We've got an integrator who sets up demolition machines for one customer's site at a time, and he wants a remote-controlled tracked demolition robot from us, about 20 a year. His people strip out concrete and brick where nobody should stand, indoors and in the yard, from -20 to 40 °C. To get in, it passes doorways 850 mm wide and 1.8 m high, or a crane puts it there. Keep it under 1.8 t with its bucket, because of the floors. Walking pace is fine, say 2 km/h.

It has to carry a 250 kg tool at full reach, ahead and out to both sides. The bucket's edge should get 3.2 m out from the turning centre and 3.8 m up, and the arm should swing at least 90 degrees each way. His tools hang on two 30 mm bars, 210.5 mm apart, between ears 178 mm apart. We supply a digging bucket that fits the same way. His breakers need oil through ISO 16028 size 12 couplings. Power is the site's 400 V three-phase, a five-pin 32 A IEC 60309 plug, and 15 kW at the motor. A stop button on the machine, a stop on the console or a lost radio link must each kill all drives, and nothing may restart by itself. He wires in his own gate switches and signals, so leave him two spare inputs and two spare outputs.

You know the shop: lasers, press brakes, rolls, saws, lathes, mills, welding and paint. Around us are foundries, forges, moulders, printers of plastic and metal, gear cutters, hardeners, grinders, spring makers, board assemblers and the usual hydraulics and electrical houses.

# The design

**What the doorway and the reach ask for**

The 850 mm door and the 250 kg at arm's length pull against each other. The machine must be narrow to arrive and wide to work. I budget 1,400 kg, and check the undercarriage at 1.9 t to cover the tool and growth.

On tracks 1,000 mm wide overall, 250 kg held 3.63 m out to the side tips with 250 × (3.63 - 0.50) = 783 kg m. At the 1,600 kg estimated below, the machine holds back 1,600 × 0.50 = 800 kg m at best, and the arm's own overhang takes about 600 of that. Tracks alone lose, even at a width that no longer fits the door.

So it gets four folding legs. With the legs at 45 degrees the feet stand 2,226 by 1,551 mm apart. The tracks slide from 750 to 1,000 mm over the shoes, for steadier driving once inside.

**Three links in the arm**

Two links would each need about 1,240 mm to reach 3.2 m. Standing upright, the first would peak at 805 + 1,240 = 2,045 mm, above the door, so it would have to travel leaned far forward. I use a boom of 845, a jib of 1,300 and a stick of 1,015 mm. Stretched out, the bucket's edge reaches 3.63 m from the slew axis, and 4.33 m up with the machine on its tracks.

Electric actuators are the alternative to oil, but the breaker needs oil anyway, and the two boom cylinders together pull 137 kN. Hydraulics it is.

**Cylinder force at full stretch**

All figures are at 200 bar with the load at the bucket's edge. I allow for the arm's own weight by estimate.

- Boom: 8.4 kN m of load plus about 6 of arm. Two 80/45 cylinders pull 68.7 kN each on a 200 mm lever, which gives 27.5 kN m.
- Jib: 7.0 plus about 4 kN m. One 80 mm cylinder pushes 100.5 kN on 255 mm, 25.6 kN m.
- Stick: 3.8 plus about 1.5 kN m. One 70 mm cylinder pushes 77 kN on 136 mm, 10.5 kN m.
- Tool: 1.3 kN m for the load. A 63 mm cylinder gives over 6 kN m through two rockers and a link.

The boom cylinders hang outside the boom on one through pin. Each can push 100.5 kN, centred 75 mm from the boom's plate. A 60 mm pin sees 355 MPa there, and a 45 mm one would see 843. Quenched and tempered 42CrMo4 yields at about 650 MPa in that size, so the pin is 60 mm, stepped down to 45 mm for the cylinder eyes. At the step, 25.5 mm from the load, the thin end sees 286 MPa before the notch of its 1 mm corner. Its fatigue life has to be worked out, and the corner made rounder if it falls short.

**Slewing without a swivel joint**

A rotary joint for ten arm hoses would allow endless turning, but the job asks for 90 degrees each way. The hoses therefore twist in the slew drive's 120 mm bore, and dogs meet a stop at 112 degrees. The motor gives 590 N m at the pinion, × 80/15 = 3.1 kN m. Load and arm make about 15 kN m of tilting moment. On a 10 degree slope that asks 2.6 kN m of the motor, and the bearing is rated for 40 kN m.

**Legs that are not bent by their own load**

Each leg's cylinder runs inside it, from the bracket to the foot pin. A vertical foot load then passes along leg and cylinder, and only side loads bend the box. At the lowest end of its stroke a leg still lifts 12.6 kN, against 9.3 kN when two feet share 1.9 t evenly. A load over one corner puts more on one foot, and that share must be worked out with the longer legs. A bracket turns by hand to three settings, 45 degrees apart, under a sprung lock pin. Powered swing would need four more valve sections for a move made once per set-up.

**Sliding tracks**

Each track rides on two 60 × 6 square tubes in sleeves under the hull. With all 1.9 t on one track that is fully out, each beam takes 9.3 kN on 248 mm. That is 2.3 kN m, or about 123 MPa with the tube's rounded corners, where S355 yields at 355. At full width 156 mm of beam stays in its sleeve, between nylon pads on shims that take up tube tolerance and wear.

A travel drive gives 1,400 N m on a pitch radius of 132 mm, 10.6 kN. Turning on the spot with the tracks in, at a friction of 0.7, asks 0.7 × 18.6 kN × 1.08 m / (4 × 0.52 m), about 6.8 kN a side.

**Plate, not castings**

At 20 a year, patterns and dies would serve too few parts. Hull, legs and arm are S355 plate, mostly 5 to 16 mm, laser-cut, folded and welded. Hood panels, leg covers and cylinder guards are S235 sheet. That asks for flat blanks, simple folds and welds that can be reached.

Welding pulls holes out of line, so pivot tubes are turned with their seat and bored in line afterwards. Both slew seats are milled after welding. The main pivot pins are 42CrMo4, hardened and ground, and run in bronze bushes, or in hardened steel ones at the leg swing. The 16 sleeve liners, which guide the beams, are sintered from nylon powder, which needs no mould. Sprockets and cutting edges are wear steel.

**Power, oil and stops**

The 15 kW motor draws about 29 A, so a soft starter holds the start down. Its load-sensing pump gives 55 l/min up to 140 bar and 39 at 200, about 13 kW of oil power either way. Motor, pump and tank sit at the rear as counterweight.

A bank of 14 valve sections needs 28 coils, which use every driver of the controller. A CAN module adds eight switching outputs. Stop buttons and radio receiver feed a two-channel safety relay, which cuts the contactors and the valve supply. Only a start from the console closes it again.

The tool coupler is 176 mm wide over its side plates. It hooks one bar, then the other swings up into a sprung, undercut latch, backed by a safety pin. The breaker has its own 12 mm lines to two couplings on the jib.

**Assembly and service**

Hull first, then slew drive and turret, sleeve liners and tracks, power unit, legs, hood, and the arm last. The side panels slide out to the rear, the cabinet opens outward, and hatches in the belly reach the pump and the tank's stubs.

**Check against the brief**

- Door: met with the legs raised and set straight and the boom leaned forward, 750 mm wide for 850, and 1,600 mm high over the beacon for 1,800.
- Mass: budget 1,400 kg. The whole machine as drawn adds up to nearer 1,600 by estimate. That is under 1.8 t, but the longer legs add to it, and a 250 kg tool already makes it about 1,850 of the 1,900 kg the undercarriage is checked at. Add up the mass again with those legs, and if it passes 1,900 kg with the tool, check the undercarriage again at the new total. Weigh the first machine.
- Reach and swing: met, 3.63 m out for 3.2, 4.33 m up for 3.8, 112 degrees each way for 90.
- 250 kg at full reach: the cylinders hold it. Stability meets it only in part. By estimate, at 0.75 of the tipping load, legs at 45 degrees allow it within 45 degrees of ahead. Further round it is 250 kg out to 2.8 m, or 170 kg at full reach. Legs set square allow it to the side, but only 150 kg at full reach ahead. So all-round work at full load is missed without resetting the legs. The legs must be longer, so that at 45 degrees the feet stand wide enough for 250 kg to both sides. Length, cylinders, lift and the raised legs' room beside the hood have to be worked out together, and the mass goes up. The controller enforces the chart, and it needs tipping tests.
- Speed: met on paper, 300 degrees/s × 810 mm a turn = 2.4 km/h.
- Supply, tool bars and couplings: met, with a five-pin 32 A inlet for 400 V, and two ISO 16028 size 12 couplings. The coupler takes 30 mm bars 210.5 mm apart between ears 178 mm apart, and our bucket has the same.
- Spare signals: met, three inputs on the controller, four on the CAN module, and three outputs. The cabinet's other glands are all in use, so his cable has its own underneath, plugged until it comes. These inputs are for signals only: his gate switches go to a terminal strip, in series with the stop buttons, in both channels of the safety relay. Two links close the channels there until the switches take their place. A link left in would bridge his gates, so he must try each gate before work.
- Crane: four eyes rated 1 t each, used with a spreader. Proof load to be tested.
- Stops: provided for in the circuit, to be validated.
- Temperature: to be tested. The cooler sheds 5 kW, a third of the motor's rating, and has a bypass for cold oil.

Two spots to watch are the stick's hoses, whose wrap may touch the guard's slot at the ends of the swing, and the small gap between boom guards and hood at full slew. A chafed hose can burst, so this slot and the narrower one in the rod guard, which slides past the hoses, must both be cut larger. The glides beside them have to move too, so that the wrap clears both guards over the whole swing. The gap at the hood has to be worked out before release, with play and tolerances; if it can close, the dogs must stop the slew sooner, which the 90 degrees asked for allow.

None of this is in the model below yet, and all of it holds up its release:

1. Size and draw the longer legs, then work out the load chart again.
2. Enlarge both hose slots, move the glides, and try the hoses through the full swing.
3. Work out the gap between boom guards and hood, and stop the slew sooner if it can close.
4. Work out the fatigue life of the stepped boom pin, and make its corner rounder if it falls short.

design.py (build123d, millimetres) builds the pieces and their assembly, and ends with product, the parts list, where each made piece names the folder of its shop programs. Its other words: bodies: what moves as one, the first standing still; joins: how the copies of a body hold; joints: a tree, each at 0 in the pose drawn; stops: copies that meet at the end of a range; loops: pins that close a linkage; couples: gears, screws, belts and cables; followers: pushed along until they touch; springs: their two ends; cables: drawn only; order: each copy with the way it comes from, and how far; show: about six seconds of the product at work; bends: pressed aside as the other moves; digs: goes into the ground; yearly: how many are made in a year; spec: the ratings, loads, sizes and flows of such a product; drives: what moves each axis; tools: tool points with their payload. Part 1 of 7:

FILE: design.py
"""Remote-controlled tracked demolition robot, standing on its four legs with the bucket on the ground.

Side plates are drawn in x and y of their link and are thick in z, which points to the robot's left.
Chassis heights count from the base of the tracks; the slew axis is the origin and +x is the rear.
"""
import functools
import math
from collections import defaultdict, namedtuple

from build123d import *


Eye = namedtuple("Eye", "x y r")  # in an outline: a lobe of radius r round a centre
Ram = namedtuple("Ram", "bore rod tube closed stroke front pin eye base_width rod_width")
Pivot = namedtuple("Pivot", "pin seat tube flange length")  # pin, bush seat, boss tube, bush flange, bush length
Grease = namedtuple("Grease", "nipple recess way depth")  # in a pin: the nipple's thread, its recess, and the drilled way
ORIGIN = (0, 0)

# ---------------------------------------------------------------- Pose
SLEW_ANGLE, BOOM_ANGLE, JIB_ANGLE, STICK_ANGLE, TOOL_ANGLE = -12, 117, 73, 55, -49.5  # each from the link before
LEG_ANGLE, LEG_SWING, GAUGE_OUT = -46, 45, 100

# ---------------------------------------------------------------- Fits and fasteners
RUN, PRESS, WELD_PLAY, END_PLAY, LEAD = 0.07, 0.08, 0.4, 0.5, 1  # a bush closes in when pressed, and is then reamed in line to its drawn bore
ARM_PIVOT, HEAD_PIVOT, LEG_PIVOT = Pivot(35, 45, 58, 55, 40), Pivot(60, 68, 82, 80, 45), Pivot(30, 38, 52, 48, 30)  # bushes
SWING_PIVOT, SWING_PRESS, SWING_RUN = Pivot(45, 55, 68, 65, 40), 0.05, 0.12  # hardened bushes
FLANGE = 2.5
EDGE_BREAK = 0.25  # brushed onto the cut edges of plates that are too large for the tumbler, before welding and paint
COLLAR, SHORT_COLLAR, SPIGOT, SPIGOT_LENGTH, CROSS_HOLE = 24, 16, 44, 8, 8.5
COLLAR_HOLE, TUBE_HOLE = SPIGOT + WELD_PLAY, ARM_PIVOT.tube + WELD_PLAY
SHORT_WAY, LONG_WAY, RECESS_DEPTH, GREASE_CROSS = Grease(6, 16, 5, 62), Grease(10, 22, 9, 100), 14, 4  # grease ways
KEEPER_T, KEEPER_ROOT, KEEPER_REACH, KEEPER_PITCH, PIN_NOSE = 4, 11, 27, 30, 7
SWING_KEEPER_OUT, WASHER_T = (SWING_PIVOT.pin - ARM_PIVOT.pin) / 2, 3
CLEAR = {3: 3.4, 5: 5.5, 6: 6.6, 8: 9, 10: 11, 12: 13.5, 16: 17.5}
PITCH = {3: 0.5, 5: 0.8, 6: 1, 8: 1.25, 10: 1.5, 12: 1.75, 16: 2}
HEXAGON = {5: (8, 3.5), 6: (10, 4), 8: (13, 5.3), 10: (16, 6.4), 12: (18, 7.5), 16: (24, 10)}  # ISO 4017: across flats, head
LOCK_NUT = {5: (4.7, 6.2), 6: (5.2, 7), 8: (6.8, 9.2), 10: (8.4, 11.4), 12: (10.8, 14.4), 16: (14.8, 19.6)}  # ISO 7040: hexagon, whole height
BUTTON = {3: (5.7, 1.65, 2), 5: (9.5, 2.75, 3), 6: (10.5, 3.3, 4), 8: (14, 4.4, 5)}  # ISO 7380: head, height, key

# ---------------------------------------------------------------- Hull and deck
HULL_HALF, HULL_T, HULL_FLOOR, FLOOR_T = 115, 6, 252, 6
HULL_IN = HULL_HALF - HULL_T
DECK_TOP, DECK_T, EAR_BOTTOM, EAR_T, WEB_T = 605, 8, 520, 10, 6
DECK_UNDER = DECK_TOP - DECK_T
SWING_FRONT, SWING_REAR, SWING_HALF, EAR, EAR_CORNER = -495, 700, 260, 44.8, 50  # the straight edges stop a bracket; the corner clears it
DECK_FRONT, DECK_REAR, DECK_HALF = SWING_FRONT - EAR, 1375, 335
NOSE_FOOT, NOSE_TOP, TUB_KNEE, TUB_END = (-465, HULL_FLOOR), (-545, 505), (945, HULL_FLOOR), (1325, DECK_UNDER)
NOSE_T, NOSE_LAP, NOSE_TAPER, NOSE_SCREWS = 3, 100, 78, ((35, 70), (185, 26))
HULL_COVER, HULL_COVER_AT, HULL_COVER_SCREWS = (700, 120), (95, 392), [(x, y) for x in (-325, -110, 110, 325) for y in (-45, 45)]
TRACK_HOSE_SLOT, RIBS, EAR_TIE = (512, 425), (-260, 575), 50
SLEW_BOLT_WAY, GAUGE_HOSE_HOLE = (224, 200, 90), 28  # in the floor; the way is well rounded, as the floor carries the hull's twist
BELLY_HATCH, BELLY_HATCH_ALONG, BELLY_HATCH_T = (310, 204), (1230, 270), 3  # under the pump and under the tank's stubs
BELLY_HATCH_SCREWS = [(x, y) for x in (-135, 0, 135) for y in (-90, 90)]
HOSE_GUARD, HOSE_GUARD_AT = (68, 21, 75, 120), (TRACK_HOSE_SLOT[0], 338)  # width, depth, height, over the flanges; it keeps the shoes off the travel hoses
HOSE_GUARD_SCREWS = [(x, y) for x in (-50, 50) for y in (-25, 25)]
SKIRT, SKIRT_T, SKIRT_HALF = ((-400, SWING_HALF + EAR), (-250, DECK_HALF), (480, DECK_HALF), (600, SWING_HALF + EAR)), 5, 20
LEG_HOSE_HOLE, HULL_HOSE_HOLE, HOSE_HOLE, HOSE_WELL, PUMP_WELL = (-320, 270), (-320, 540), 50, (650, 0), 205
LIFTING_BEAMS, LIFTING_T, LIFTING_BOTTOM, LIFTING_EYE, SHACKLE_HOLE = (-240, 430), 12, 518, Eye(353, 540, 22), 20  # for shackles of 2 t
LOCK_RADIUS, LOCK_INWARD, LOCK_PIN, LOCK_PLAY = 100, 22.5, 22, 0.3  # the pin drops into a sector of the lower jaw
LOCK_LIFT, LOCK_GUIDE, LOCK_HEIGHT, LOCK_STAY_T = 13, 35, 105, 8  # heights count from the ears' underside
LOCK_SHOULDER, LOCK_PLUG, LOCK_STEM, LOCK_KNOB_T, LOCK_SPRING = 40, 95, 10, 5, (1.2, 18, 10, 80)  # wire, outside, active coils, free length

# ---------------------------------------------------------------- Tracks: they slide out from 750 to 1000 over the shoes
TRACK_IN, TRACK_SLIDE, TRACK_AT, SHOE_WIDTH = 260, 125, -45, 230
TRACK_HALF = TRACK_IN + GAUGE_OUT
CHAIN_PITCH, CHAIN_LINKS, SPROCKET_PITCHES = 90, 12, 9  # links on each straight run
PITCH_RADIUS = CHAIN_PITCH / 2 / math.sin(math.pi / SPROCKET_PITCHES)
RAIL, LINK_BACK, SHOE_T, GROUSER, CHAIN_BUSH, RAIL_IN, RAIL_OUT = 20, 27, 6, 14, 22, 12, 34
WHEEL_HEIGHT = PITCH_RADIUS + LINK_BACK + SHOE_T + GROUSER
IDLER = (-405, WHEEL_HEIGHT)
SPROCKET = (IDLER[0] + CHAIN_LINKS * CHAIN_PITCH, WHEEL_HEIGHT)
FRAME_FRONT, FRAME_REAR, FRAME_T, FRAME_HALF, FRAME_TOP, LIP_HALF = -490, 500, 5, 100, 267, 75
FRAME_SECTION = ((FRAME_TOP, 0), (FRAME_TOP, FRAME_HALF), (165, FRAME_HALF), (140, LIP_HALF), (96, LIP_HALF))
ROLLER_HEIGHT, ROLLER_TREAD = 114, 47
GAUGE_RAM = Ram(40, 25, 52, 0, TRACK_SLIDE, 39, 12.3, 32, 0, 20)
ROLLERS = [(x, ROLLER_HEIGHT) for x in (-210, 80, 370)]
GUARD_BOLTS = [(x, ROLLER_HEIGHT) for x in (-462, -400, -338)]
HATCH_AT, HATCH, HATCH_SCREWS = (28, 211), (118, 82), [(x, y) for x in (-49, 49) for y in (-28, 28)]
SPRING_STOP, SPRING_HEIGHT, SLIDE_RAIL, SKID_HEIGHT, SKID_T = -50, 212, (200, 25, 15), 20, 16
DRIVE_PLATE_AT, DRIVE_PLATE_T, MOTOR_BOLTS, HUB_BOLTS, SPROCKET_T = 42, 16, 78, 84, 20
CARRIER_MID, CARRIER_LENGTH, CARRIER_BOTTOM, CARRIER_T = 125, 800, 145, 10
SLEEVE, SLEEVE_T, SLEEVE_LENGTH, SLEEVE_TAIL, BEAM, BEAM_T, BEAM_LENGTH = 80, 4, 261, 125, 60, 6, 305  # the tail counts from the hull's middle
SLEEVE_SOLE, BEAM_HOLE = (72, 165, 12), BEAM + 1  # width, length, thickness; the hole takes the largest tube of EN 10219
LINER_PLAY, LINER_FLANGE_T, MOUTH, MOUTH_T, MOUTH_PROUD, LINER_SCREW = 0.4, 4, 116, 10, 2, 49
LINER_WIDTH, LINER_WASHER_T, SHIM_T, SHIM_RANGE, SEAM = 44, 1.6, 1.5, 1.5, (8, 1)  # shims of 0 to 3 suit any bore from 70.4 to 73.6; room for the tube's seam
BEAMS, BEAM_HEIGHT, GAUGE_RAM_AT, PAD_T, LUG_T, LUG_REACH = (-330, 235), HULL_FLOOR - SLEEVE / 2, -45, 10, 8, 28
GAUGE_CLOSED = HULL_IN + TRACK_IN - FRAME_HALF - PAD_T - LUG_REACH
GAUGE_BASE_EYE, GAUGE_FORK = 28, GAUGE_RAM.rod_width / 2 + END_PLAY

# ---------------------------------------------------------------- Legs, drawn from the lift pin
LEG_HINGE, LEG_LENGTH, LEG_HALF, LEG_T, LEG_BEND, BELLY_T = (180, 545), 790, 65, 6, 10, 4
LEG_BACK, LEG_TOE = ((105, 222), (778, 80)), (LEG_LENGTH, 0)  # the back clears the cylinder at half lift
LEG_DOUBLER_T, BELLY_START, BELLY_DROP = 5, 50, 41
LEG_RAM, LEG_RAM_BASE = Ram(70, 40, 80, 665, 300, 150, 30, 56, 80, 36), (-22, 190)
BRACKET_IN, BRACKET_T, JAW_T, POST, POST_TOP = 41, 10, 12, -135, 250
JAW_LOW, JAW_HIGH = EAR_BOTTOM - FLANGE - END_PLAY - JAW_T, DECK_TOP + FLANGE + END_PLAY
COVER_PIVOT, COVER_T, COVER_RIB_AT, COVER_RIB_T, COVER_ROLLER, COVER_RIDE, COVER_SLEEVE = (-120, 268), 2.5, 26, 5, 14, 85, 14
COVER_PATH, COVER_TONGUE = ((286, 53), (251, 124), (0, 292), (-100, 292)), 32
SKIRT_IN = LEG_HALF + 2
FOOT_HEIGHT, SOLE_T, SOLE_HALF, FOOT_LUG_AT, FOOT_LUG_T = 55, 8, LEG_HALF, 48, 8
SOLE_CORNER, FOOT_TABS, FOOT_TAB = 20, (-50, 50), (30, 6)  # the lugs' tabs lie in slots of the sole, and are welded from below
SOLE_PATH = ((-148, -33), (-100, -FOOT_HEIGHT), (100, -FOOT_HEIGHT), (148, -33))
LIFT = FOOT_HEIGHT - LEG_LENGTH * math.sin(math.radians(LEG_ANGLE)) - LEG_HINGE[1]

# ---------------------------------------------------------------- Slew drive and turret
SLEW_PAD_T, SLEW_HEIGHT, SLEW_RADIUS, SLEW_BORE = 16, 100, 172, 120
SEAT_DEPTH, SEAT_PLAY, RING_RADIUS = 2, 0.2, 170  # both seats are milled after welding and left bare; their rims centre the drive
SLEW_SEAT = DECK_TOP + SLEW_PAD_T - SEAT_DEPTH
PAD_CLAMPS, TURRET_CLAMPS = 180, ((140, -140), (140, 140), (-100, -175), (-100, 175))  # holes by which each plate is screwed down for milling
SLEW_BASE_BOLTS, SLEW_RING_BOLTS, SLEW_BOLTS, RING_HOLES = 87.5, 132, 12, 16
RING_TEETH, PINION_TEETH, SLEW_MODULE, SLEW_MOTOR_WELL = 80, 15, 4, 104
PINION_AT = ((RING_TEETH + PINION_TEETH) * SLEW_MODULE / 2, 0)
TURRET_BASE, TURRET_T, TURRET_RADIUS, TURRET_LUG_T = SLEW_SEAT + SLEW_HEIGHT - SEAT_DEPTH, 16, 300, 12
TURRET_TOP = TURRET_BASE + TURRET_T
BOOM_FOOT, BOOM_RAM_BASE, BOOM_RAM_AT = (-190, 805), (50, 890), 156
SLEW_END, SLEW_STOP_AT, SLEW_STOP_HALF, SLEW_STOP_T, SLEW_DOG = 112, 244, 80, 12, (175, 262, 40)  # the dog's two ends, and its width
TURRET_SHELF, TURRET_BACK = 815, 160

# ---------------------------------------------------------------- Arm
JIB_HALF, JIB_T, CHEEK_T, BOX_T, DOUBLER_T, BOOM_T, STICK_T, ROCKER_T = 58, 6, 8, 6, 6, 6, 8, 10
JIB_IN, JIB_OUT = JIB_HALF - JIB_T, JIB_HALF + CHEEK_T
BOOM_IN = JIB_OUT + FLANGE + END_PLAY
BOOM_OUT = BOOM_IN + BOOM_T + DOUBLER_T
TURRET_IN = BOOM_OUT + FLANGE + END_PLAY
TURRET_OUT = TURRET_IN + TURRET_LUG_T
OUTER_LUG = 2 * BOOM_RAM_AT - TURRET_OUT
STICK_IN = JIB_HALF + FLANGE + END_PLAY
STICK_OUT = STICK_IN + STICK_T + DOUBLER_T
ROCKER_IN = STICK_OUT + FLANGE + END_PLAY
ROCKER_OUT = ROCKER_IN + ROCKER_T
BOOM_HEAD, BOOM_HEEL = (845, 0), (-50, 100)
JIB_NOSE, JIB_RAM_EYE, STICK_RAM_BASE = (1300, 0), (255, 133), (505, 133)
STICK_TIP, STICK_HEEL, TOOL_RAM_BASE, ROCKER_PIVOT = (1015, 0), (260, 127), (40, -163), (888, -15)
ROCKER_TIP, TOOL_RAM_EYE, LINK_LENGTH, COUPLER_PIN = (347, 0), (262, -59), 230, (208, 0)
BOOM_RAM = Ram(80, 45, 95, 640, 340, 60, 35, 68, 2 * (BOOM_RAM_AT - TURRET_OUT) - 2, 50)
JIB_RAM = Ram(80, 45, 95, 640, 380, 120, 35, 64, 2 * BOOM_IN - 2, 2 * JIB_HALF - 2)
STICK_RAM = Ram(70, 40, 82, 652, 400, 60, 35, 64, 2 * JIB_HALF - 2, 2 * STICK_IN - 2)
TOOL_RAM = Ram(63, 35, 75, 715, 375, 110, 35, 60, 2 * STICK_IN - 2, 2 * ROCKER_IN - 2)
RAM_NECK, RAM_PISTON, RAM_GLAND, OIL_BAR, GAUGE_BAR = 40, 40, 40, 200, 100  # insides
HEAD_BOSS, HEAD_JOURNAL, HEAD_PIN_HALF, HEAD_PIN_STEP, HEAD_PIN_END = BOOM_RAM_AT - BOOM_RAM.rod_width / 2 - 1 - BOOM_OUT, 45, 244, 210, 30

BOOM_OUTLINE = (Eye(*BOOM_HEAD, 52), (780, 68, 200), (420, 88, 900), (40, 162, 100), Eye(*BOOM_HEEL, 55), Eye(*ORIGIN, 55), (345, -112, 300))
BOOM_HEEL_PLATE = ((10, 150, 40), Eye(*BOOM_HEEL, 50), Eye(*ORIGIN, 50), (335, -103, 200), (400, -97, 3), (270, -50, 250), (130, 85, 200))
BOOM_HEAD_PLATE = (Eye(*BOOM_HEAD, 47), (780, 62, 150), Eye(475, 64, 14), (610, 0, 200), (660, -62, 8))
BOOM_FRONT_PATH, BOOM_BACK_PATH = ((728, -42), (600, 40), (110, 32), (48, -38)), ((48, -50), (345, -98), (735, -52))
HOSE_GUIDES, HOSE_GUIDE_RISE = (60, 330), 34  # along the boom's back
JIB_TAIL = 62  # the eye between the boom's sides
JIB_OUTLINE = (Eye(*JIB_NOSE, 48), (720, 99, 300), (230, 96, 100), Eye(*ORIGIN, JIB_TAIL), (150, -80, 200), (1200, -72, 400))
JIB_CHEEK = (Eye(*ORIGIN, JIB_TAIL - 4), (120, -42, 100), (290, 30, 300), Eye(862, 66, 15), (590, 108, 70), Eye(*STICK_RAM_BASE, 47), Eye(*JIB_RAM_EYE, 47))
JIB_TOP_PATH, JIB_BELLY_PATH = ((50, -44), (150, -72), (1245, -48)), ((1245, 36), (560, 72), (200, 66), (50, 22))
JIB_DRAIN, JIB_DRAIN_AT = 10, 50  # in the belly, from the box's closed end
JIB_COVER_HALF, JIB_COVER_EDGE, JIB_COVER_ENDS, JIB_COVER_T = 97, 30, ((85, -112), (1175, -90)), 2
JIB_COVER_SCREWS = ((135, -58), (222, -18), (562, 14), (974, 14), (1110, -37))
JIB_VALVE, MANIFOLD, STICK_VALVE = (388, 72), (745, -24), (308, -32)
VALVE, VALVE_PORTS, VALVE_SCREWS, MANIFOLD_SIZE = (140, 62, 34), (24, 52), ((-58, 21), (58, 21)), (90, 30, 34)
BREAKER_BLOCK, BLOCK_SIZE, BLOCK_SCREWS, BLOCK_PORT = (905, -14), (100, 84, 56), ((0, 0), (0, 30)), 22  # on the right, M22 x 1.5
COUPLINGS, BLOCK_INLETS = (60, 37), (44, 18)  # each pair's pitch, and how far it stands off the jib's side
STICK_OUTLINE = (Eye(*STICK_TIP, 42), (900, 38, 100), (350, 60, 90), Eye(*STICK_HEEL, 45), (120, 62, 250), Eye(*ORIGIN, 52),
                 Eye(*TOOL_RAM_BASE, 50), (112, -90, 70), (940, -68, 100))
STICK_HEAD_PLATE = (Eye(*STICK_HEEL, 40), (120, 57, 250), Eye(*ORIGIN, 47), Eye(*TOOL_RAM_BASE, 45), (100, -95, 100))
STICK_TIP_PLATE = (Eye(*STICK_TIP, 38), (900, 33, 100), Eye(566, 33, 12), (675, -70, 20), (938, -63, 100))
STICK_RING, STICK_RING_T, STICK_BOLT_WAY = 88, 2.5, -155
STICK_TOP_PATH, STICK_BELLY_PATH = ((118, -74), (965, -54)), ((975, 28), (160, 46), (122, -64))
ROCKER_OUTLINE = (Eye(*ORIGIN, 48), (173.5, -210, 260), Eye(*ROCKER_TIP, 48), (173.5, -62, 170))
LINK_HALF, LINK_T, LINK_DEPTH = 48, 8, 56

# Cylinder guards, drawn along the cylinder from the pin of the part that carries them
GUARD_T, GUARD_GAP = 2.5, 1.5
GUARD_STEP = GUARD_T + GUARD_GAP
GLIDE, GLIDE_HOLE = (14, 1.2), 6  # nylon buttons that carry the guards' free ends on the barrel and on each other
BOOM_GUARD = (65, -105, 81, -50, 18)  # front, back, web, open edge, bevel
JIB_GUARD, STICK_GUARD, TOOL_GUARD = (58, 120, 5), (56, 112, 45), (52, -52, 32)  # half width, web, open edge
BOOM_CAP_PATH = ((-33, -103), (44, -28), (47, 20), (14, 52), (-90, 64))
JIB_GUARD_SCREWS, STICK_GUARD_SCREWS = ((-84, 24), (-106, 42)), ((-62, 70), (-82, 92))

# ---------------------------------------------------------------- Coupler and bucket, drawn from the tool pin
BUCKET_BARS, BUCKET_BAR, BUCKET_TILT = ((70, 118), (280, 132)), 30, 25  # the front bar is hooked first, and the rear one swings up into the latch
LATCH_PIVOT, LATCH_T, LATCH_PIN, LATCH_OPEN = (297, 45), 15, 25, 28
LATCH_UNDERCUT, LATCH_GAP, LATCH_ROD, LATCH_TIE, LATCH_GRIP = 4, 0.25, 16, (244, 128), (335, -4)  # the undercut makes the load pull it shut
LATCH_WIRE, LATCH_COIL, LATCH_TURNS, LATCH_PITCH, LATCH_LEGS, LATCH_PRELOAD = 3.5, 16, 6, 4, (105, 50), 55  # torsion spring
SAFETY_AT, SAFETY_PIN, CLIP_WIRE, CLIP_LENGTH, CLIP_HOLE = (250, 60), 16, 3.2, 60, 3.7  # R-clip DIN 11024
COUPLER_OUTLINE = (Eye(*ORIGIN, 45), (104, -36, 200), Eye(*COUPLER_PIN, 48), (262, 2, 20), (335, 0, 25), (352, 60, 60), (322, 178, 30),
                   (215, 185, 20), (190, 150, 20), (95, 165, 30), (28, 166, 5), (15, 80, 30))
BUCKET_HALF, BUCKET_T, BUCKET_SIDE_T, EAR_IN, BUCKET_EAR_T = 150, 5, 6, ROCKER_OUT + 1, 10
BUCKET_PATH = ((-30, 165), (262, 238, 55), (288, 385, 70), (-5, 490))
BUCKET_BEAM, BUCKET_BEAM_T, BUCKET_BEAMS = 50, 4, (40, 225)  # inside the top, they lead the ears' load out to the sides
EDGE_WIDTH, EDGE_T, EDGE_BEVEL, EDGE_LAND, EDGE_LAP = 110, 12, 25, 1, 25

# ---------------------------------------------------------------- Hood
HOOD_HALF, PANEL_T, SHEET_T, HOOD_FRONT, HOOD_REAR, HOOD_TOP, WALL_T = 186, 2, 3, 700, 1432, 1407, 4
HOOD_IN, ROOF = HOOD_HALF - PANEL_T, HOOD_TOP - SHEET_T
POST_LEG, POST_T, POST_CAP_T, REAR_KNEE = 40, 6, 6, 662
POST_SCREW, PANEL_SCREW_HEIGHTS, PANEL_CLIPS = 22, (700, 950, 1200), (1020, 1382)  # a panel slides out to the rear from under its clips
PANEL_SCREWS = [(HOOD_FRONT + POST_SCREW, PANEL_SCREW_HEIGHTS[0]), *[(HOOD_REAR - WALL_T - POST_SCREW, z) for z in PANEL_SCREW_HEIGHTS]]
LOUVRE, LOUVRE_AT, LOUVRE_PITCH, LOUVRES = (165, 12), (1095, 980), 37, 8
STAY_AT, STAY_PITCH = (1160, 812), 96
STAY_SCREWS = [(STAY_AT[0] + way * STAY_PITCH / 2, STAY_AT[1]) for way in (-1, 1)]
BOX_HALF, BOX_BOTTOM, BOX_REAR = 298, 722, ((690, 722), (750, 1090))
BOX_IN = BOX_HALF - SHEET_T
BOX_PATH = ((HOOD_FRONT, HOOD_TOP), (615, HOOD_TOP), (572, 1380), (355, 1066), (355, BOX_BOTTOM))
NOTCH = ((260, BOX_BOTTOM), (98, 927), (98, 1040))
GRILLE_WIDTH, GRILLE_FROM, GRILLE_TO, MESH_PITCH, MESH_HOLE, MESH_T = 165, 22, 252, 13, 10, 2.5
LAMP_AT, LAMP, LAMP_SCREWS = (248, 243), (62, 170, 52), ((0, -70), (0, 70))
LAMP_GUARD, LAMP_GUARD_BEVEL, LAMP_CELL, LAMP_BAR = (103, 60), 20, (10, 22), 3  # half its length, and its height
BOX_HATCH = ((428, 1078, 6), (732, 1078, 6), (732, 1380, 6), (628, 1380, 6))
BOX_HATCH_SCREWS = ((456, 1092), (718, 1092), (718, 1366), (636, 1366), (560, 1252))
SHELF_TOP, SHELF_T, SHELF_ENDS, PEDESTAL_FRONT = 900, 4, (364, 684), 550
SHELF_SCREWS = [(390 + 92 * k, 868) for k in range(4)]
WING_PATH, WING_EDGE = ((750, BOX_HALF), (1260, 191), (1612, 191)), ((750, 1130), (1612, 1388))
WING_GUARD_EDGE, WING_SCREWS, STOP_AT = ((750, 1080), (1612, 1292)), ((110, 1178), (300, 1233)), (265, 1348)
STOP_PLATE, STOP_SCREWS, STOP_PANEL = (244, 84), ((-110, -30), (110, 30)), SHEET_T + PANEL_T
STOP_HOLE, STOP_KEY = 22.3, (12.95, 3.2)  # IEC 60947-5-1: the hole and its keyway, from the middle and wide
WING_HATCH, WING_HATCH_SCREWS = ((20, 1168, 6), (345, 1259, 6), (345, 1290, 6), (20, 1290, 6)), ((330, 1276), (34, 1276), (34, 1192))
ROOF_SCREWS = [(x, y) for x in (HOOD_FRONT + POST_SCREW, HOOD_REAR - WALL_T - POST_SCREW) for y in (-158, 158)]
CAP_HALF, CAP_TOP, CAP_SCREW = 178, 1500, 1448
CAP_PATH, CAP_TAIL = ((1520, CAP_TOP), (740, CAP_TOP), (620, 1432), (620, HOOD_TOP)), (1625, HOOD_TOP + 4)
HOOD_LUG, LIP_SCREWS, FRONT_SCREWS = (30, 22, 6), [(y, HOOD_TOP + 11) for y in (-125, 125)], [(way * (BOX_IN - 16), 872) for way in (-1, 1)]
CAP_WINDOWS, CAP_WINDOW_Z, TAIL_SCREWS = ((775, 1010), (1040, 1190), (1212, 1290)), (1422, 1478), ((1395, 1472), (1560, 1440))
CAP_MESH, CAP_MESH_CELLS, CAP_MESH_AT = (268, 74), (19, 4), (897, 1167)  # two a side, short enough to tumble; they meet behind the first bar
BEACON_AT, BEACON, AERIAL_AT = (1420, 0), (92, 100), (1010, 0)

# ---------------------------------------------------------------- Power unit
MOTOR_AT, MOTOR_PLATE, MOTOR_PLATE_T, BUFFER, PILLAR_SHANK = (900, 0), 742, 10, (50, 30), 36
MOUNTS = [(x, y) for x in (-125, 125) for y in (-145, 145)]
MOTOR_FLANGE, MOTOR_FLANGE_T, MOTOR_CIRCLE, MOTOR_HOLE, MOTOR_SPIGOT, MOTOR_SHAFT = 350, 16, 300, 18.5, 250, 42  # IEC 160, flange B5
BELL_LENGTH, BELL_FLANGE_T, PUMP_SPIGOT, PUMP_BOLTS, PUMP_SHAFT = 200, 15, 101.6, 146, 22.2  # SAE J744 B, two bolts
TANK_AT, TANK, TANK_T, TANK_PLATE_T, TANK_TOP_T = (1226, 0), (270, 290, 350), 2.5, 6, 8
TANK_SCREWS = [(x, y) for x in (-110, 110) for y in (-163, 163)]
OUTLET_AT, DRAIN_AT, PLUG_AT, FILTER_AT, FILLER_AT, LEVEL_AT = (-75, 0), (-85, 70), (-75, -70), (-80, -75), (-75, 85), (-85, 13)
OUTLET, DRAIN, STUB_LENGTH = (40, 38, 33), (14.5, 13, 9), 36  # bead, seat for the hose and its clamp, bore
BAFFLE, BAFFLE_AT, CLEAN_OUT_AT, CLEAN_OUT, CLEAN_OUT_T = (192, 330), -32, (52, 0), (120, 146, 170), 4  # opening, screws, cover
SECTIONS = ("rear left", "front left", "left track", "left gauge", "jib", "stick", "tool", "breaker", "boom", "slew", "right gauge", "right track", "front right", "rear right")
BANK_AT, BANK_SECTIONS, BANK_PITCH, BANK_SCREWS = (505, 0), len(SECTIONS), 32, [(x, y) for x in (-35, 35) for y in (-277, 277)]
COOLER_HEIGHT, COOLER_SCREWS = 1262, [(x, y) for x in (-164, 164) for y in (-85, 85)]
COOLER_CORE, RETURN_HOLE, FAN_SCREWS = (280, 236, 45), (-86, 1040), [(x, y) for x in (-122, 122) for y in (-100, 100)]
CABINET, CABINET_HEIGHT, CABINET_SUNK, CABINET_T, MOUNTING_T = (260, 400, 190), 1195, 130, 2, 5  # it is let into the rear wall, and opens outward
CABINET_SCREWS = [(way * (HOOD_IN - POST_SCREW), y) for way in (-1, 1) for y in (-160, 0, 160)]
PLATE_SCREWS, MOTOR_CABLE_AT, CABLE_GROMMET = [(x, y) for x in (-112, 112) for y in (-184, 184)], (-100, -68), 24
INLET_AT, EARTH_AT, ANCHOR_AT, INLET_SCREWS = (88, 900), (-110, 900), (0, 760), [(x, y) for x in (-44, 44) for y in (-45, 45)]
Device = namedtuple("Device", "at size")
BREAKER, SOFT_STARTER = Device((88, 120), (54, 76, 80)), Device((-93, 120), (45, 86, 130))
CONTACTORS, INTERLOCK = [Device((x, 120), (55, 76, 95)) for x in (30, -40)], Device((-5, 120), (15, 76, 85))
SUPPLY, SAFETY_RELAY, PHASE_RELAY = Device((86, -10), (60, 96, 115)), Device((40, -10), (23, 76, 110)), Device((14, -10), (23, 76, 95))
CONTROLLER, RECEIVER = Device((45, -130), (150, 50, 45)), Device((-89, -130), (60, 50, 60))
OUTPUT_MODULE, TILT_SENSOR = Device((-112, -10), (18, 50, 60)), Device((-44, -130), (24, 50, 30))
BOARD, BOARD_T, BOARD_AT, BOARD_POST = (100, 70), 1.6, (-50, -10), 10
BOARD_SCREWS = [(x, y) for x in (-45, 45) for y in (-30, 30)]
GATE_TERMINALS, GATE_SCREWS = Device((-42, -68), (76, 24, 30)), [(x, 0) for x in (-31, 31)]  # this strip has its screws at its ends


# ================================================================ Drawing aids
def turned(point, angle):
    """A point turned about the origin."""
    c, s = math.cos(math.radians(angle)), math.sin(math.radians(angle))
    return point[0] * c - point[1] * s, point[0] * s + point[1] * c


def heading(a, b):
    return math.degrees(math.atan2(b[1] - a[1], b[0] - a[0]))


def beside(a, b, along, left=0):
    """The point so far from a toward b, and so far to the left of that line."""
    x, y = turned((along, left), heading(a, b))
    return a[0] + x, a[1] + y


def span(a, b):
    return math.dist(a[:2], b[:2])


def ring_of(radius, count, start=0):
    return [turned((radius, 0), start + 360 * k / count) for k in range(count)]


def mirrored(*half):
    """An outline that is symmetric about x, from its one half."""
    return (*half, *[Eye(c.x, -c.y, c.r) if isinstance(c, Eye) else (c[0], -c[1], *c[2:]) for c in half[::-1]])


def outline(*corners):
    """A face through corners: (x, y) is sharp, (x, y, r) is rounded, and an Eye is a lobe that the edges run into."""
    if sum(a[0] * b[1] - b[0] * a[1] for a, b in zip(corners, corners[1:] + corners[:1])) < 0:
        corners = corners[::-1]
    runs = []
    for a, b in zip(corners, corners[1:] + corners[:1]):
        ra, rb = (c.r if isinstance(c, Eye) else 0 for c in (a, b))
        way = Vector(turned((1, 0), heading(a, b) + math.degrees(math.asin((ra - rb) / span(a, b)))))
        out = Vector(way.Y, -way.X)
        runs.append([Vector(a[:2]) + out * ra, Vector(b[:2]) + out * rb, way])
    for corner, before, after in zip(corners, runs[-1:] + runs, runs):
        if len(corner) == 3 and not isinstance(corner, Eye):
            back = corner[2] * math.tan(math.radians(before[2].get_angle(after[2])) / 2)
            before[1], after[0] = before[1] - before[2] * back, after[0] + after[2] * back
    edges = []
    for before, (start, end, way) in zip(runs[-1:] + runs, runs):
        if (start - before[1]).length > 1e-6:
            edges.append(Edge.make_tangent_arc(before[1], before[2], start))
        if (end - start).dot(way) < -1e-6:
            raise ValueError(f"the radii beside {start} run into each other")
        if (end - start).length > 1e-6:
            edges.append(Edge.make_line(start, end))
    return Face(Wire(edges))


def oblong(x0, y0, x1, y1, radius=0):
    return outline(*[(x, y, radius) for x, y in ((x0, y0), (x1, y0), (x1, y1), (x0, y1))])


def centred(width, height, radius=0, at=ORIGIN):
    return oblong(at[0] - width / 2, at[1] - height / 2, at[0] + width / 2, at[1] + height / 2, radius)


def bent(thickness, radius, *path):
    """The section of a folded strip whose metal lies left of the path; a third number is a bend's own inside radius."""
    near, far = [], []
    for k, point in enumerate(path):
        before = heading(*path[max(k - 1, 0):][:2])
        after = heading(*path[min(k, len(path) - 2):][:2])
        turn = (after - before + 180) % 360 - 180
        x, y = turned((0, thickness / math.cos(math.radians(turn / 2))), before + turn / 2)
        inside = point[2] if len(point) > 2 else radius
        near.append((*point[:2], (inside + thickness * (turn > 0)) * bool(turn)))
        far.append((point[0] + x, point[1] + y, (inside + thickness * (turn < 0)) * bool(turn)))
    return outline(*near, *far[::-1])


def channel(thickness, half, web, edge):
    """The section of a folded channel: its back at x = web, its open edges at x = edge, and half as wide each way in y."""
    way = 1 if web > edge else -1
    return bent(thickness, thickness, (edge, -half * way), (web, -half * way), (web, half * way), (edge, half * way))


def edge_frame(a, b):
    """A place in a side view, with x along the line from a to b."""
    return Pos(*a[:2]) * Rot(0, 0, heading(a, b))


def facing(at, z):
    """Two places, one on each side of a link, both looking outward."""
    return [Pos(*at, z), Pos(*at, -z) * FLIP]


def holes(diameter, *points, on=Plane.XY):
    with Locations(*[on.location * Pos(*point) for point in points]):
        Hole(diameter / 2)


def pockets(diameter, depth, *places):
    """Blind holes that go in along -z of each place."""
    with Locations(*places):
        Cylinder(diameter / 2, depth, align=(Align.CENTER, Align.CENTER, Align.MAX), mode=Mode.SUBTRACT)


def rounds(diameter, length, *places):
    """Round bosses that stand along +z of each place."""
    with Locations(*places):
        Cylinder(diameter / 2, length, align=(Align.CENTER, Align.CENTER, Align.MIN))


def through(face, mode=Mode.SUBTRACT):
    extrude(face, 2000, both=True, mode=mode)


def lathe(*profile):
    """A revolve about z, from (radius, z) corners."""
    revolve(Plane.XZ * outline(*profile), Axis.Z)


def sleeve(outer, inner, z0, z1, lead=LEAD):
    """The profile of a ring with a chamfer on each edge."""
    a, b = outer / 2, inner / 2
    return (b + lead, z0), (a - lead, z0), (a, z0 + lead), (a, z1 - lead), (a - lead, z1), (b + lead, z1), (b, z1 - lead), (b, z0 + lead)


def hexagon(flats, z0, z1):
    extrude(Pos(0, 0, z0) * outline(*ring_of(flats / math.sqrt(3), 6)), z1 - z0)


def cut_edges(plate):
    """The edges round both skins of a flat or folded plate, without those of its round holes."""
    faces_of = defaultdict(list)
    for face in plate.faces():
        for edge in face.edges():
            faces_of[edge].append(face)
    faces, edges = plate.faces().sort_by(SortBy.AREA), []
    for _ in ("one skin", "the other"):
        skin = [faces.pop()]
        for face in skin:
            for edge, other in [(edge, other) for edge in face.edges() for other in faces_of[edge] if other not in skin]:
                if other.normal_at(edge @ 0.5).dot(face.normal_at(edge @ 0.5)) > 0.999:
                    skin.append(other)
                    faces.remove(other)
                elif not edge.is_closed:
                    edges.append(edge)
    return edges


def dressed(blank, bore=0):
    """A plate with its cut edges broken, for hands, hoses and paint, and the rims of its holes of one bore. Its blank is the plate as it leaves laser and brake."""
    with BuildPart() as plate:
        add(blank)
        rims = plate.edges().filter_by(GeomType.CIRCLE).filter_by(lambda edge: edge.is_closed and abs(2 * edge.radius - bore) < 0.01)
        chamfer([*cut_edges(plate.part), *rims], EDGE_BREAK)
    plate.part.blank = blank
    return plate.part


SIDE, END = Plane.XZ.location, Plane.YZ.location
FLIP = Rot(180, 0, 0)
PLUS_X, MINUS_X, PLUS_Y, MINUS_Y = Rot(0, 90, 0), Rot(0, -90, 0), Rot(-90, 0, 0), Rot(90, 0, 0)  # turn z that way


# ================================================================ Pins, bushes and bosses
def pivot_bush(pivot, press=PRESS):
    seat, bore, length = (pivot.seat + press) / 2, pivot.pin / 2, pivot.length
    with BuildPart() as bush:
        lathe((bore + LEAD, FLANGE), (pivot.flange / 2, FLANGE), (pivot.flange / 2, 0), (seat, 0), (seat, 2 - length), (seat - 0.7, -length),
              (bore + LEAD, -length), (bore, LEAD - length), (bore, FLANGE - LEAD))
    return bush.part


def make_arm_bush():
    return pivot_bush(ARM_PIVOT)


def make_head_bush():
    return pivot_bush(HEAD_PIVOT)


def make_leg_bush():
    return pivot_bush(LEG_PIVOT)


def make_swing_bush():
    return pivot_bush(SWING_PIVOT, SWING_PRESS)


def pivot_tube(pivot, half, nipple=True):
    with BuildPart() as tube:
        lathe(*sleeve(pivot.tube, pivot.seat, -half, half))
        if nipple:
            pockets(6, pivot.tube / 2, Pos(pivot.tube / 2, 0) * PLUS_X)  # M6 for a grease nipple
    return tube.part


def make_boom_foot_tube():
    return pivot_tube(ARM_PIVOT, BOOM_OUT)


def make_jib_tail_tube():
    return pivot_tube(HEAD_PIVOT, JIB_OUT)


def make_jib_nose_tube():
    return pivot_tube(ARM_PIVOT, JIB_HALF)


def make_rocker_tube():
    return pivot_tube(ARM_PIVOT, STICK_OUT)


def make_tool_tube():
    return pivot_tube(ARM_PIVOT, STICK_OUT, nipple=False)


LEG_TUBE_HALF = LEG_HALF - LEG_T - LEG_DOUBLER_T - END_PLAY - FLANGE


def make_leg_tube():
    return pivot_tube(LEG_PIVOT, LEG_TUBE_HALF, nipple=False)


def make_swing_tube():
    return pivot_tube(SWING_PIVOT, (DECK_TOP - EAR_BOTTOM) / 2, nipple=False)


def welded_collar(pivot, spigot, length, bolt_at=0):
    bore, outer = pivot.pin / 2, pivot.tube / 2
    with BuildPart() as collar:
        lathe((bore + LEAD, length), (outer - LEAD, length), (outer, length - LEAD), (outer, 0), (spigot / 2, 0), (spigot / 2, LEAD - SPIGOT_LENGTH),
              (spigot / 2 - LEAD, -SPIGOT_LENGTH), (bore + LEAD, -SPIGOT_LENGTH), (bore, LEAD - SPIGOT_LENGTH), (bore, length - LEAD))
        if bolt_at:
            holes(CROSS_HOLE, (0, bolt_at), on=Plane.YZ)
    return collar.part


def make_pin_collar():
    return welded_collar(ARM_PIVOT, SPIGOT, COLLAR, COLLAR / 2)


def make_coupler_collar():
    return welded_collar(ARM_PIVOT, SPIGOT, SHORT_COLLAR)


HEAD_SPIGOT, HEAD_BOLT = HEAD_PIVOT.seat + 1, HEAD_BOSS - COLLAR / 2
SET_COLLAR_AT = BOOM_RAM_AT + BOOM_RAM.rod_width / 2 + 1


def make_boom_head_boss():
    return welded_collar(HEAD_PIVOT, HEAD_SPIGOT, HEAD_BOSS, HEAD_BOLT)


def make_set_collar():
    with BuildPart() as collar:
        lathe(*sleeve(HEAD_PIVOT.tube, HEAD_JOURNAL, 0, COLLAR))
        holes(CROSS_HOLE, (0, COLLAR / 2), on=Plane.YZ)
    return collar.part


def cross_bolted_pin(fork):
    """A pin that ends flush with the collars on a fork of that half width."""
    radius, half = (ARM_PIVOT.pin - RUN) / 2, fork + COLLAR
    with BuildPart() as pin:
        lathe((0, -half), (radius - 2, -half), (radius, 2 - half), (radius, half - 2), (radius - 2, half), (0, half))
        holes(CROSS_HOLE, (0, half - COLLAR / 2), (0, COLLAR / 2 - half), on=Plane.YZ)
    return pin.part


def make_boom_foot_pin():
    return cross_bolted_pin(TURRET_OUT)


def make_boom_heel_pin():
    return cross_bolted_pin(BOOM_OUT)


def make_jib_pin():
    return cross_bolted_pin(JIB_OUT)


def make_stick_pin():
    return cross_bolted_pin(STICK_OUT)


def make_rocker_pin():
    return cross_bolted_pin(ROCKER_OUT)


def make_boom_head_pin():
    radius, journal, end, shoulder = (HEAD_PIVOT.pin - RUN) / 2, (HEAD_JOURNAL - RUN) / 2, HEAD_PIN_END / 2, BOOM_OUT + HEAD_BOSS + END_PLAY
    half = ((0, HEAD_PIN_HALF), (end - 2, HEAD_PIN_HALF), (end, HEAD_PIN_HALF - 2), (end, HEAD_PIN_STEP), (journal - 2, HEAD_PIN_STEP), (journal, HEAD_PIN_STEP - 2),
            (journal, shoulder + LEAD), (journal + LEAD, shoulder), (radius - 2, shoulder), (radius, shoulder - 2))
    with BuildPart() as pin:  # the cylinders hang on its ends and bend its middle, which is thicker
        lathe(*mirrored(*half))
        holes(CROSS_HOLE, *[(0, s * z) for s in (1, -1) for z in (BOOM_OUT + HEAD_BOLT, SET_COLLAR_AT + COLLAR / 2)], on=Plane.YZ)
    return pin.part


def keeper_groove(radius, root, length):
    flank = PIN_NOSE - length
    return [(radius, flank + 0.2), (root, flank + 0.2), (root, flank - KEEPER_T - 0.2), (radius, flank - KEEPER_T - 0.2)]


def greased_pin(diameter, length, bolt=0, groove=0, play=RUN, grease=SHORT_WAY):
    """A pin from z = 0 down, with a sunk grease nipple at the top, and at the other end a cross hole, or a keeper's groove of that radius."""
    radius, (nipple, recess, way) = (diameter - play) / 2, (size / 2 for size in grease[:3])
    waist = keeper_groove(radius, groove, length) if groove else []
    with BuildPart() as pin:
        lathe((0, -grease.depth - 0.6 * way), (way, -grease.depth), (way, -RECESS_DEPTH - 8), (nipple, -RECESS_DEPTH - 8), (nipple, -RECESS_DEPTH), (recess, -RECESS_DEPTH),
              (recess, 0), (radius - LEAD, 0), (radius, -LEAD), *waist, (radius, LEAD - length), (radius - LEAD, -length), (0, -length))
        holes(GREASE_CROSS, (0, 6 - grease.depth), on=Plane.YZ)
        if bolt:
            holes(CROSS_HOLE, (0, bolt - length), on=Plane.YZ)
    return pin.part

def make_coupler_pin():
    return greased_pin(ARM_PIVOT.pin, 2 * ROCKER_OUT + SHORT_COLLAR + COLLAR, bolt=COLLAR / 2, grease=LONG_WAY)  # its grease comes out between the two bushes


def make_turret_pin():
    return greased_pin(ARM_PIVOT.pin, HEAD_PIN_HALF - TURRET_IN + COLLAR, bolt=COLLAR / 2)


BRACKET_OUT = BRACKET_IN + BRACKET_T


def make_leg_pin():
    return greased_pin(LEG_PIVOT.pin, 2 * LEG_HALF + PIN_NOSE, groove=KEEPER_ROOT)


def make_swing_pin():
    return greased_pin(SWING_PIVOT.pin, JAW_HIGH + JAW_T - JAW_LOW + PIN_NOSE, groove=KEEPER_ROOT + SWING_KEEPER_OUT, play=SWING_RUN)


LOAD_PIN_HEAD, LOAD_PIN_GLAND = (38, 7.4), Pos(30, 0, 3.7) * PLUS_X


def make_load_pin():
    radius, length, (head, height) = (LEG_PIVOT.pin - RUN) / 2, 2 * BRACKET_OUT + PIN_NOSE, LOAD_PIN_HEAD
    with BuildPart() as pin:  # bought; it reads the leg cylinder's thrust, and its flat head passes inside the raised leg
        lathe((0, height), (head / 2, height), (head / 2, 0), (radius, 0), *keeper_groove(radius, KEEPER_ROOT, length), (radius, LEAD - length), (radius - LEAD, -length), (0, -length))
        rounds(7, head / 2, LOAD_PIN_GLAND * FLIP)
    return pin.part


def keeper_screws(at, angle, out=0):
    return [(at[0] + x, at[1] + y) for x, y in (turned((KEEPER_REACH + out, s * KEEPER_PITCH / 2), angle) for s in (-1, 1))]


def make_pin_keeper():
    with BuildPart() as keeper:
        extrude(oblong(KEEPER_ROOT + 0.3, -KEEPER_PITCH / 2 - 10, KEEPER_REACH + 10, KEEPER_PITCH / 2 + 10, 5), KEEPER_T)
        holes(CLEAR[6], *keeper_screws(ORIGIN, 0))
    return keeper.part


# ================================================================ Hull
NOSE = edge_frame(NOSE_TOP, NOSE_FOOT)
NOSE_HOLES = [beside(NOSE_TOP, NOSE_FOOT, *screw) for screw in NOSE_SCREWS]
CORNERS = [(x, y, ahead + out * LEG_SWING, out) for x, y, ahead, out in
           ((SWING_FRONT, -SWING_HALF, 180, 1), (SWING_FRONT, SWING_HALF, 180, -1), (SWING_REAR, -SWING_HALF, 0, -1), (SWING_REAR, SWING_HALF, 0, 1))]
LOCK_AT = turned((LOCK_RADIUS, 0), LOCK_INWARD)  # from a swing pin: along the hull toward its middle, and inward
LOCK_SPOTS = [(x - math.copysign(LOCK_AT[0], x), y - math.copysign(LOCK_AT[1], y)) for x, y, _, _ in CORNERS]
FLOOR_PATH = ((NOSE_FOOT[0] + 5, HULL_FLOOR + 6), (TUB_KNEE[0] - 3, HULL_FLOOR + 6), (TUB_END[0] - 14, TUB_END[1] - 4.5))
BELLY_HATCHES = [edge_frame(a, b) * Pos(along, 0) * MINUS_Y for a, b, along in zip(FLOOR_PATH, FLOOR_PATH[1:], BELLY_HATCH_ALONG)]


def shifted(at, *points):
    return [(at[0] + x, at[1] + y) for x, y in points]


def make_hull_side():
    front = DECK_FRONT + WEB_T
    with BuildPart() as side:
        extrude(outline(NOSE_FOOT, TUB_KNEE, TUB_END, (front, DECK_UNDER), (front, EAR_BOTTOM), (NOSE_TOP[0], EAR_BOTTOM), NOSE_TOP), HULL_T)
        through(centred(HULL_COVER[0] - 110, HULL_COVER[1] - 60, 25, HULL_COVER_AT))
        through(centred(56, 150, 20, TRACK_HOSE_SLOT))
        holes(6, *NOSE_HOLES, *shifted(HULL_COVER_AT, *HULL_COVER_SCREWS), *shifted(HOSE_GUARD_AT, *HOSE_GUARD_SCREWS))
        holes(HOSE_HOLE, HULL_HOSE_HOLE)
        for x in LIFTING_BEAMS:
            through(oblong(x, LIFTING_BOTTOM, x + LIFTING_T + WELD_PLAY, DECK_TOP))
    return dressed(side.part)


def make_hull_floor():
    with BuildPart() as floor:
        extrude(bent(FLOOR_T, 14, *FLOOR_PATH), HULL_IN, both=True)
        extrude(Plane.XZ.offset(-HULL_FLOOR - 20) * centred(*SLEW_BOLT_WAY), 30, mode=Mode.SUBTRACT)
        ports = [(PROFILE.inverse() * GAUGES["right"] * port).position for port in GAUGE_PORTS]  # the left cylinder's lie under the way
        pockets(GAUGE_HOSE_HOLE, FLOOR_T, *[Pos(port.X, FLOOR_PATH[0][1], port.Z) * MINUS_Y for port in ports])
        for hatch in BELLY_HATCHES:
            extrude(hatch * centred(BELLY_HATCH[0] - 40, BELLY_HATCH[1] - 48, 30), -FLOOR_T, mode=Mode.SUBTRACT)
            pockets(6, FLOOR_T, *[hatch * Pos(*screw) for screw in BELLY_HATCH_SCREWS])
    return floor.part


def make_belly_hatch():
    with BuildPart() as hatch:
        extrude(centred(*BELLY_HATCH, 10), BELLY_HATCH_T)
        holes(CLEAR[6], *BELLY_HATCH_SCREWS)
    return dressed(hatch.part)


def make_hose_guard():
    width, depth, height, whole = HOSE_GUARD
    with BuildPart() as guard:  # it is screwed on over the laid hoses
        section = bent(SHEET_T, SHEET_T, *mirrored((SHEET_T, whole / 2), (SHEET_T, width / 2), (depth, width / 2))[::-1])
        extrude(Plane.ZX * section, height / 2, both=True)
        holes(CLEAR[6], *HOSE_GUARD_SCREWS)
    return guard.part


def make_hull_rib():
    bottom = HULL_FLOOR + 6 + FLOOR_T
    with BuildPart() as rib:
        extrude(oblong(-HULL_IN, bottom, HULL_IN, DECK_UNDER), WEB_T)
        through(oblong(18 - HULL_IN, bottom + 50, HULL_IN - 18, DECK_UNDER - 30, 30))
    return dressed(rib.part)


def make_lifting_beam():
    skirt = DECK_UNDER - 2 * SKIRT_HALF
    half = ((DECK_HALF - 15, DECK_UNDER), (DECK_HALF - 15, skirt), (DECK_HALF, skirt), (DECK_HALF, DECK_UNDER), (DECK_HALF + 10, DECK_UNDER), LIFTING_EYE)
    with BuildPart() as beam:  # through both hull sides and under the skirts; each eye is rated 1 t for lifting, with a spreader, and for lashing and towing
        extrude(outline(*half, *[Eye(-c.x, c.y, c.r) if isinstance(c, Eye) else (-c[0], c[1]) for c in half[::-1]]), LIFTING_T)
        holes(SHACKLE_HOLE, LIFTING_EYE[:2], (-LIFTING_EYE.x, LIFTING_EYE.y))
        for x, length in ((0, 180), (-255, 100), (255, 100)):
            through(centred(length, 36, 17, (x, (LIFTING_BOTTOM + DECK_UNDER) / 2 + 3)))
    return dressed(beam.part)


def make_hull_cover():
    with BuildPart() as cover:
        extrude(centred(*HULL_COVER, 8), SHEET_T)
        holes(CLEAR[6], *HULL_COVER_SCREWS)
    return dressed(cover.part)


def make_nose_lid():
    length = span(NOSE_TOP, NOSE_FOOT)
    with BuildPart() as lid:
        extrude(Plane.YZ * channel(NOSE_T, HULL_HALF + NOSE_T, -NOSE_T - 4, NOSE_LAP), length)
        through(outline((0, 35), (21, NOSE_LAP), (length, NOSE_LAP - NOSE_TAPER), (length, NOSE_LAP + 1), (0, NOSE_LAP + 1)))
        holes(CLEAR[6], *NOSE_SCREWS)
    return lid.part


def make_deck():
    ledge = HOOD_HALF + 2  # the side panels stand on it
    half = ((DECK_FRONT, SWING_HALF + EAR, EAR_CORNER), *SKIRT, (SWING_REAR + EAR, SWING_HALF + EAR, EAR_CORNER), (SWING_REAR + EAR, ledge, 6), (DECK_REAR, ledge))
    with BuildPart() as deck:
        extrude(outline(*mirrored(*half)), DECK_T)
        holes(SWING_PIVOT.tube + WELD_PLAY, *[corner[:2] for corner in CORNERS])
        holes(LOCK_GUIDE + WELD_PLAY, *LOCK_SPOTS)
        holes(SLEW_BORE, ORIGIN)
        holes(SLEW_MOTOR_WELL, PINION_AT)
        holes(CLEAR[16], *ring_of(SLEW_BASE_BOLTS, SLEW_BOLTS, 15))
        holes(HOSE_HOLE, *mirrored(LEG_HOSE_HOLE))
        through(centred(80, 190, 20, HOSE_WELL))
        through(centred(PUMP_WELL + 60, PUMP_WELL, 50, MOTOR_AT))
        through(centred(PUMP_WELL - 15, PUMP_WELL - 5, 20, (TANK_AT[0] - 20, 0)))  # for the tank's stubs and plug
        holes(8, *shifted(TANK_AT, *TANK_SCREWS))
    return dressed(deck.part)


def make_ear_plate():
    reach, neck, nose = SWING_HALF - HULL_HALF, SWING_HALF - WEB_END, EAR - 1
    half = ((EAR - WEB_T, reach), (EAR - WEB_T, neck), (nose, neck), (nose, -nose, nose))
    with BuildPart() as ear:
        extrude(outline(*half, *[(-corner[0], *corner[1:]) for corner in half[::-1]]), EAR_T)
        holes(SWING_PIVOT.tube + WELD_PLAY, ORIGIN)
    return ear.part


def make_lock_stay():
    inner = SWING_HALF - HULL_HALF
    with BuildPart() as stay:  # ties the foot of the lock's guide to the ear and the hull
        extrude(outline((EAR, inner), (EAR, SWING_HALF - WEB_END), Eye(*LOCK_AT, 29), (LOCK_AT[0], inner)), LOCK_STAY_T)
        holes(LOCK_GUIDE + WELD_PLAY, LOCK_AT)
    return stay.part


def make_ear_tie():
    with BuildPart() as tie:  # carries the ears' pull across the hull
        extrude(oblong(-EAR_TIE, -HULL_IN, 0, HULL_IN), EAR_T)
    return tie.part


WEB_END = SWING_HALF - 20


def make_ear_web():
    with BuildPart() as web:
        extrude(oblong(0, EAR_BOTTOM, WEB_END - HULL_HALF, DECK_UNDER), WEB_T)
    return web.part


def make_front_beam():
    with BuildPart() as beam:
        extrude(oblong(-WEB_END, EAR_BOTTOM, WEB_END, DECK_UNDER), WEB_T)
    return dressed(beam.part)


def make_rear_beam():
    with BuildPart() as beam:  # stands on the rear tie, in line with the ears' webs, and leads one leg's moment into both hull sides
        extrude(oblong(-HULL_IN, EAR_BOTTOM + EAR_T, HULL_IN, DECK_UNDER), WEB_T)
    return beam.part


def make_deck_skirt():
    with BuildPart() as skirt:
        extrude(bent(SKIRT_T, 10, *SKIRT[::-1]), SKIRT_HALF, both=True)
    return dressed(skirt.part)


def slew_pad_blank():
    with BuildPart() as blank:
        extrude(Face(Wire.make_circle(PAD_CLAMPS + 8)), SLEW_PAD_T)
        holes(CLEAR[5], *ring_of(PAD_CLAMPS, 4, 45))
        holes(SLEW_BORE + 10, ORIGIN)
        holes(SLEW_MOTOR_WELL, PINION_AT)
        holes(CLEAR[16], *ring_of(SLEW_BASE_BOLTS, SLEW_BOLTS, 15))
    return dressed(blank.part)


def make_slew_pad():
    with BuildPart() as pad:
        add(slew_pad_blank())
        pockets(2 * SLEW_RADIUS + SEAT_PLAY, SEAT_DEPTH, Pos(0, 0, SLEW_PAD_T))
    return pad.part


def make_slew_stop():
    top = TURRET_BASE - 3
    with BuildPart() as stop:  # across the deck; a dog under the turret meets each end, while the boom's guards are still clear of the hood
        extrude(Rot(0, 0, 90) * outline(*mirrored((DECK_TOP, HULL_HALF), (DECK_TOP + 15, HULL_HALF), (top - 22, SLEW_STOP_HALF), (top, SLEW_STOP_HALF, 3), (top, 48, 3),
                                                  (DECK_TOP + 35, 40, 20))), SLEW_STOP_T)
    return stop.part


def make_carrier_plate():
    half = CARRIER_LENGTH / 2
    with BuildPart() as carrier:
        extrude(outline((-half, HULL_FLOOR), (-half, CARRIER_BOTTOM, 30), (half, CARRIER_BOTTOM, 30), (half, HULL_FLOOR)), CARRIER_T)
        for x in BEAMS:
            for way in (1, -1):
                through(oblong(way * x - SLEEVE / 2, HULL_FLOOR - SLEEVE, way * x + SLEEVE / 2, HULL_FLOOR + 20, 4))
        through(oblong(GAUGE_RAM_AT - 36, BEAM_HEIGHT - 44, GAUGE_RAM_AT + 36, HULL_FLOOR + 20, 8))
        through(centred(GAUGE_BASE_EYE + 8, 2 * GAUGE_FORK, 2, (-GAUGE_RAM_AT, BEAM_HEIGHT)))
    return dressed(carrier.part)


def box_tube(size, wall, length):
    with BuildPart() as tube:
        extrude(centred(size, size, 2 * wall), length)
        extrude(centred(size - 2 * wall, size - 2 * wall, wall), length, mode=Mode.SUBTRACT)
    return tube.part


SLEEVE_NIPPLE, SLEEVE_BORE, MOUTH_AT = Pos(0, -SLEEVE / 2, SLEEVE_LENGTH - 55) * MINUS_Y, SLEEVE / 2 - SLEEVE_T, SLEEVE_LENGTH + MOUTH_PROUD
LINERS = [Rot(0, 0, 90 * k) for k in range(4)]


def make_beam_sleeve():
    with BuildPart() as tube:  # its seam lies on an upright side
        add(box_tube(SLEEVE, SLEEVE_T, SLEEVE_LENGTH))
        pockets(6, SLEEVE_T, SLEEVE_NIPPLE)
    return tube.part


def make_sleeve_sole():
    width, length, thickness = SLEEVE_SOLE
    with BuildPart() as sole:  # welded along both corners of the sleeve's bottom, where the tail of a beam that is run out bears
        extrude(oblong(-width / 2, 0, width / 2, length), thickness)
    return sole.part


def make_sleeve_collar():
    with BuildPart() as collar:  # keeps the sleeve's mouth from spreading; welded on its back, so that the liners' lips lie flat
        extrude(centred(MOUTH, MOUTH, 20), MOUTH_T)
        through(centred(SLEEVE + WELD_PLAY, SLEEVE + WELD_PLAY, 2 * SLEEVE_T, (0, WELD_PLAY / 2)))  # it lies against one face of the sleeve
        holes(6, *ring_of(LINER_SCREW, 4))
    return collar.part


def liner_slot():
    through(centred(CLEAR[6] + 2 * SHIM_RANGE, CLEAR[6], 3.2, (LINER_SCREW, 0)))


def make_sleeve_liner():
    face, back, lip = (BEAM + LINER_PLAY) / 2, SLEEVE_BORE - SHIM_T, MOUTH_AT + SHIM_T
    top, end = lip + LINER_FLANGE_T, MOUTH / 2
    with BuildPart() as liner:  # a wear pad for one flat of the beam, with a lead-in; four go into each sleeve
        extrude(Plane.XZ * outline((face, 0), (back, 0), (back, lip), (end, lip), (end, top), (face + 2, top), (face, top - 6)), LINER_WIDTH / 2, both=True)
        extrude(centred(2 * SEAM[1], SEAM[0], 0, (back, 0)), lip, mode=Mode.SUBTRACT)
        liner_slot()
        holes(8, (0, SLEEVE_NIPPLE.position.Z), on=Plane.YZ)
    return liner.part


def make_liner_shim():
    with BuildPart() as shim:  # forked round the seam; its thickness is chosen at fitting, to centre the beam and leave it the drawn play
        extrude(Plane.XZ * bent(SHIM_T, SHIM_T, (SLEEVE_BORE, 0), (SLEEVE_BORE, MOUTH_AT), (MOUTH / 2, MOUTH_AT)), LINER_WIDTH / 2, both=True)
        through(Plane.YZ * centred(SEAM[0], 2 * (SLEEVE_LENGTH - 6), 3))
        liner_slot()
    return shim.part


# ================================================================ Track frames
def make_track_beam():
    return box_tube(BEAM, BEAM_T, BEAM_LENGTH)
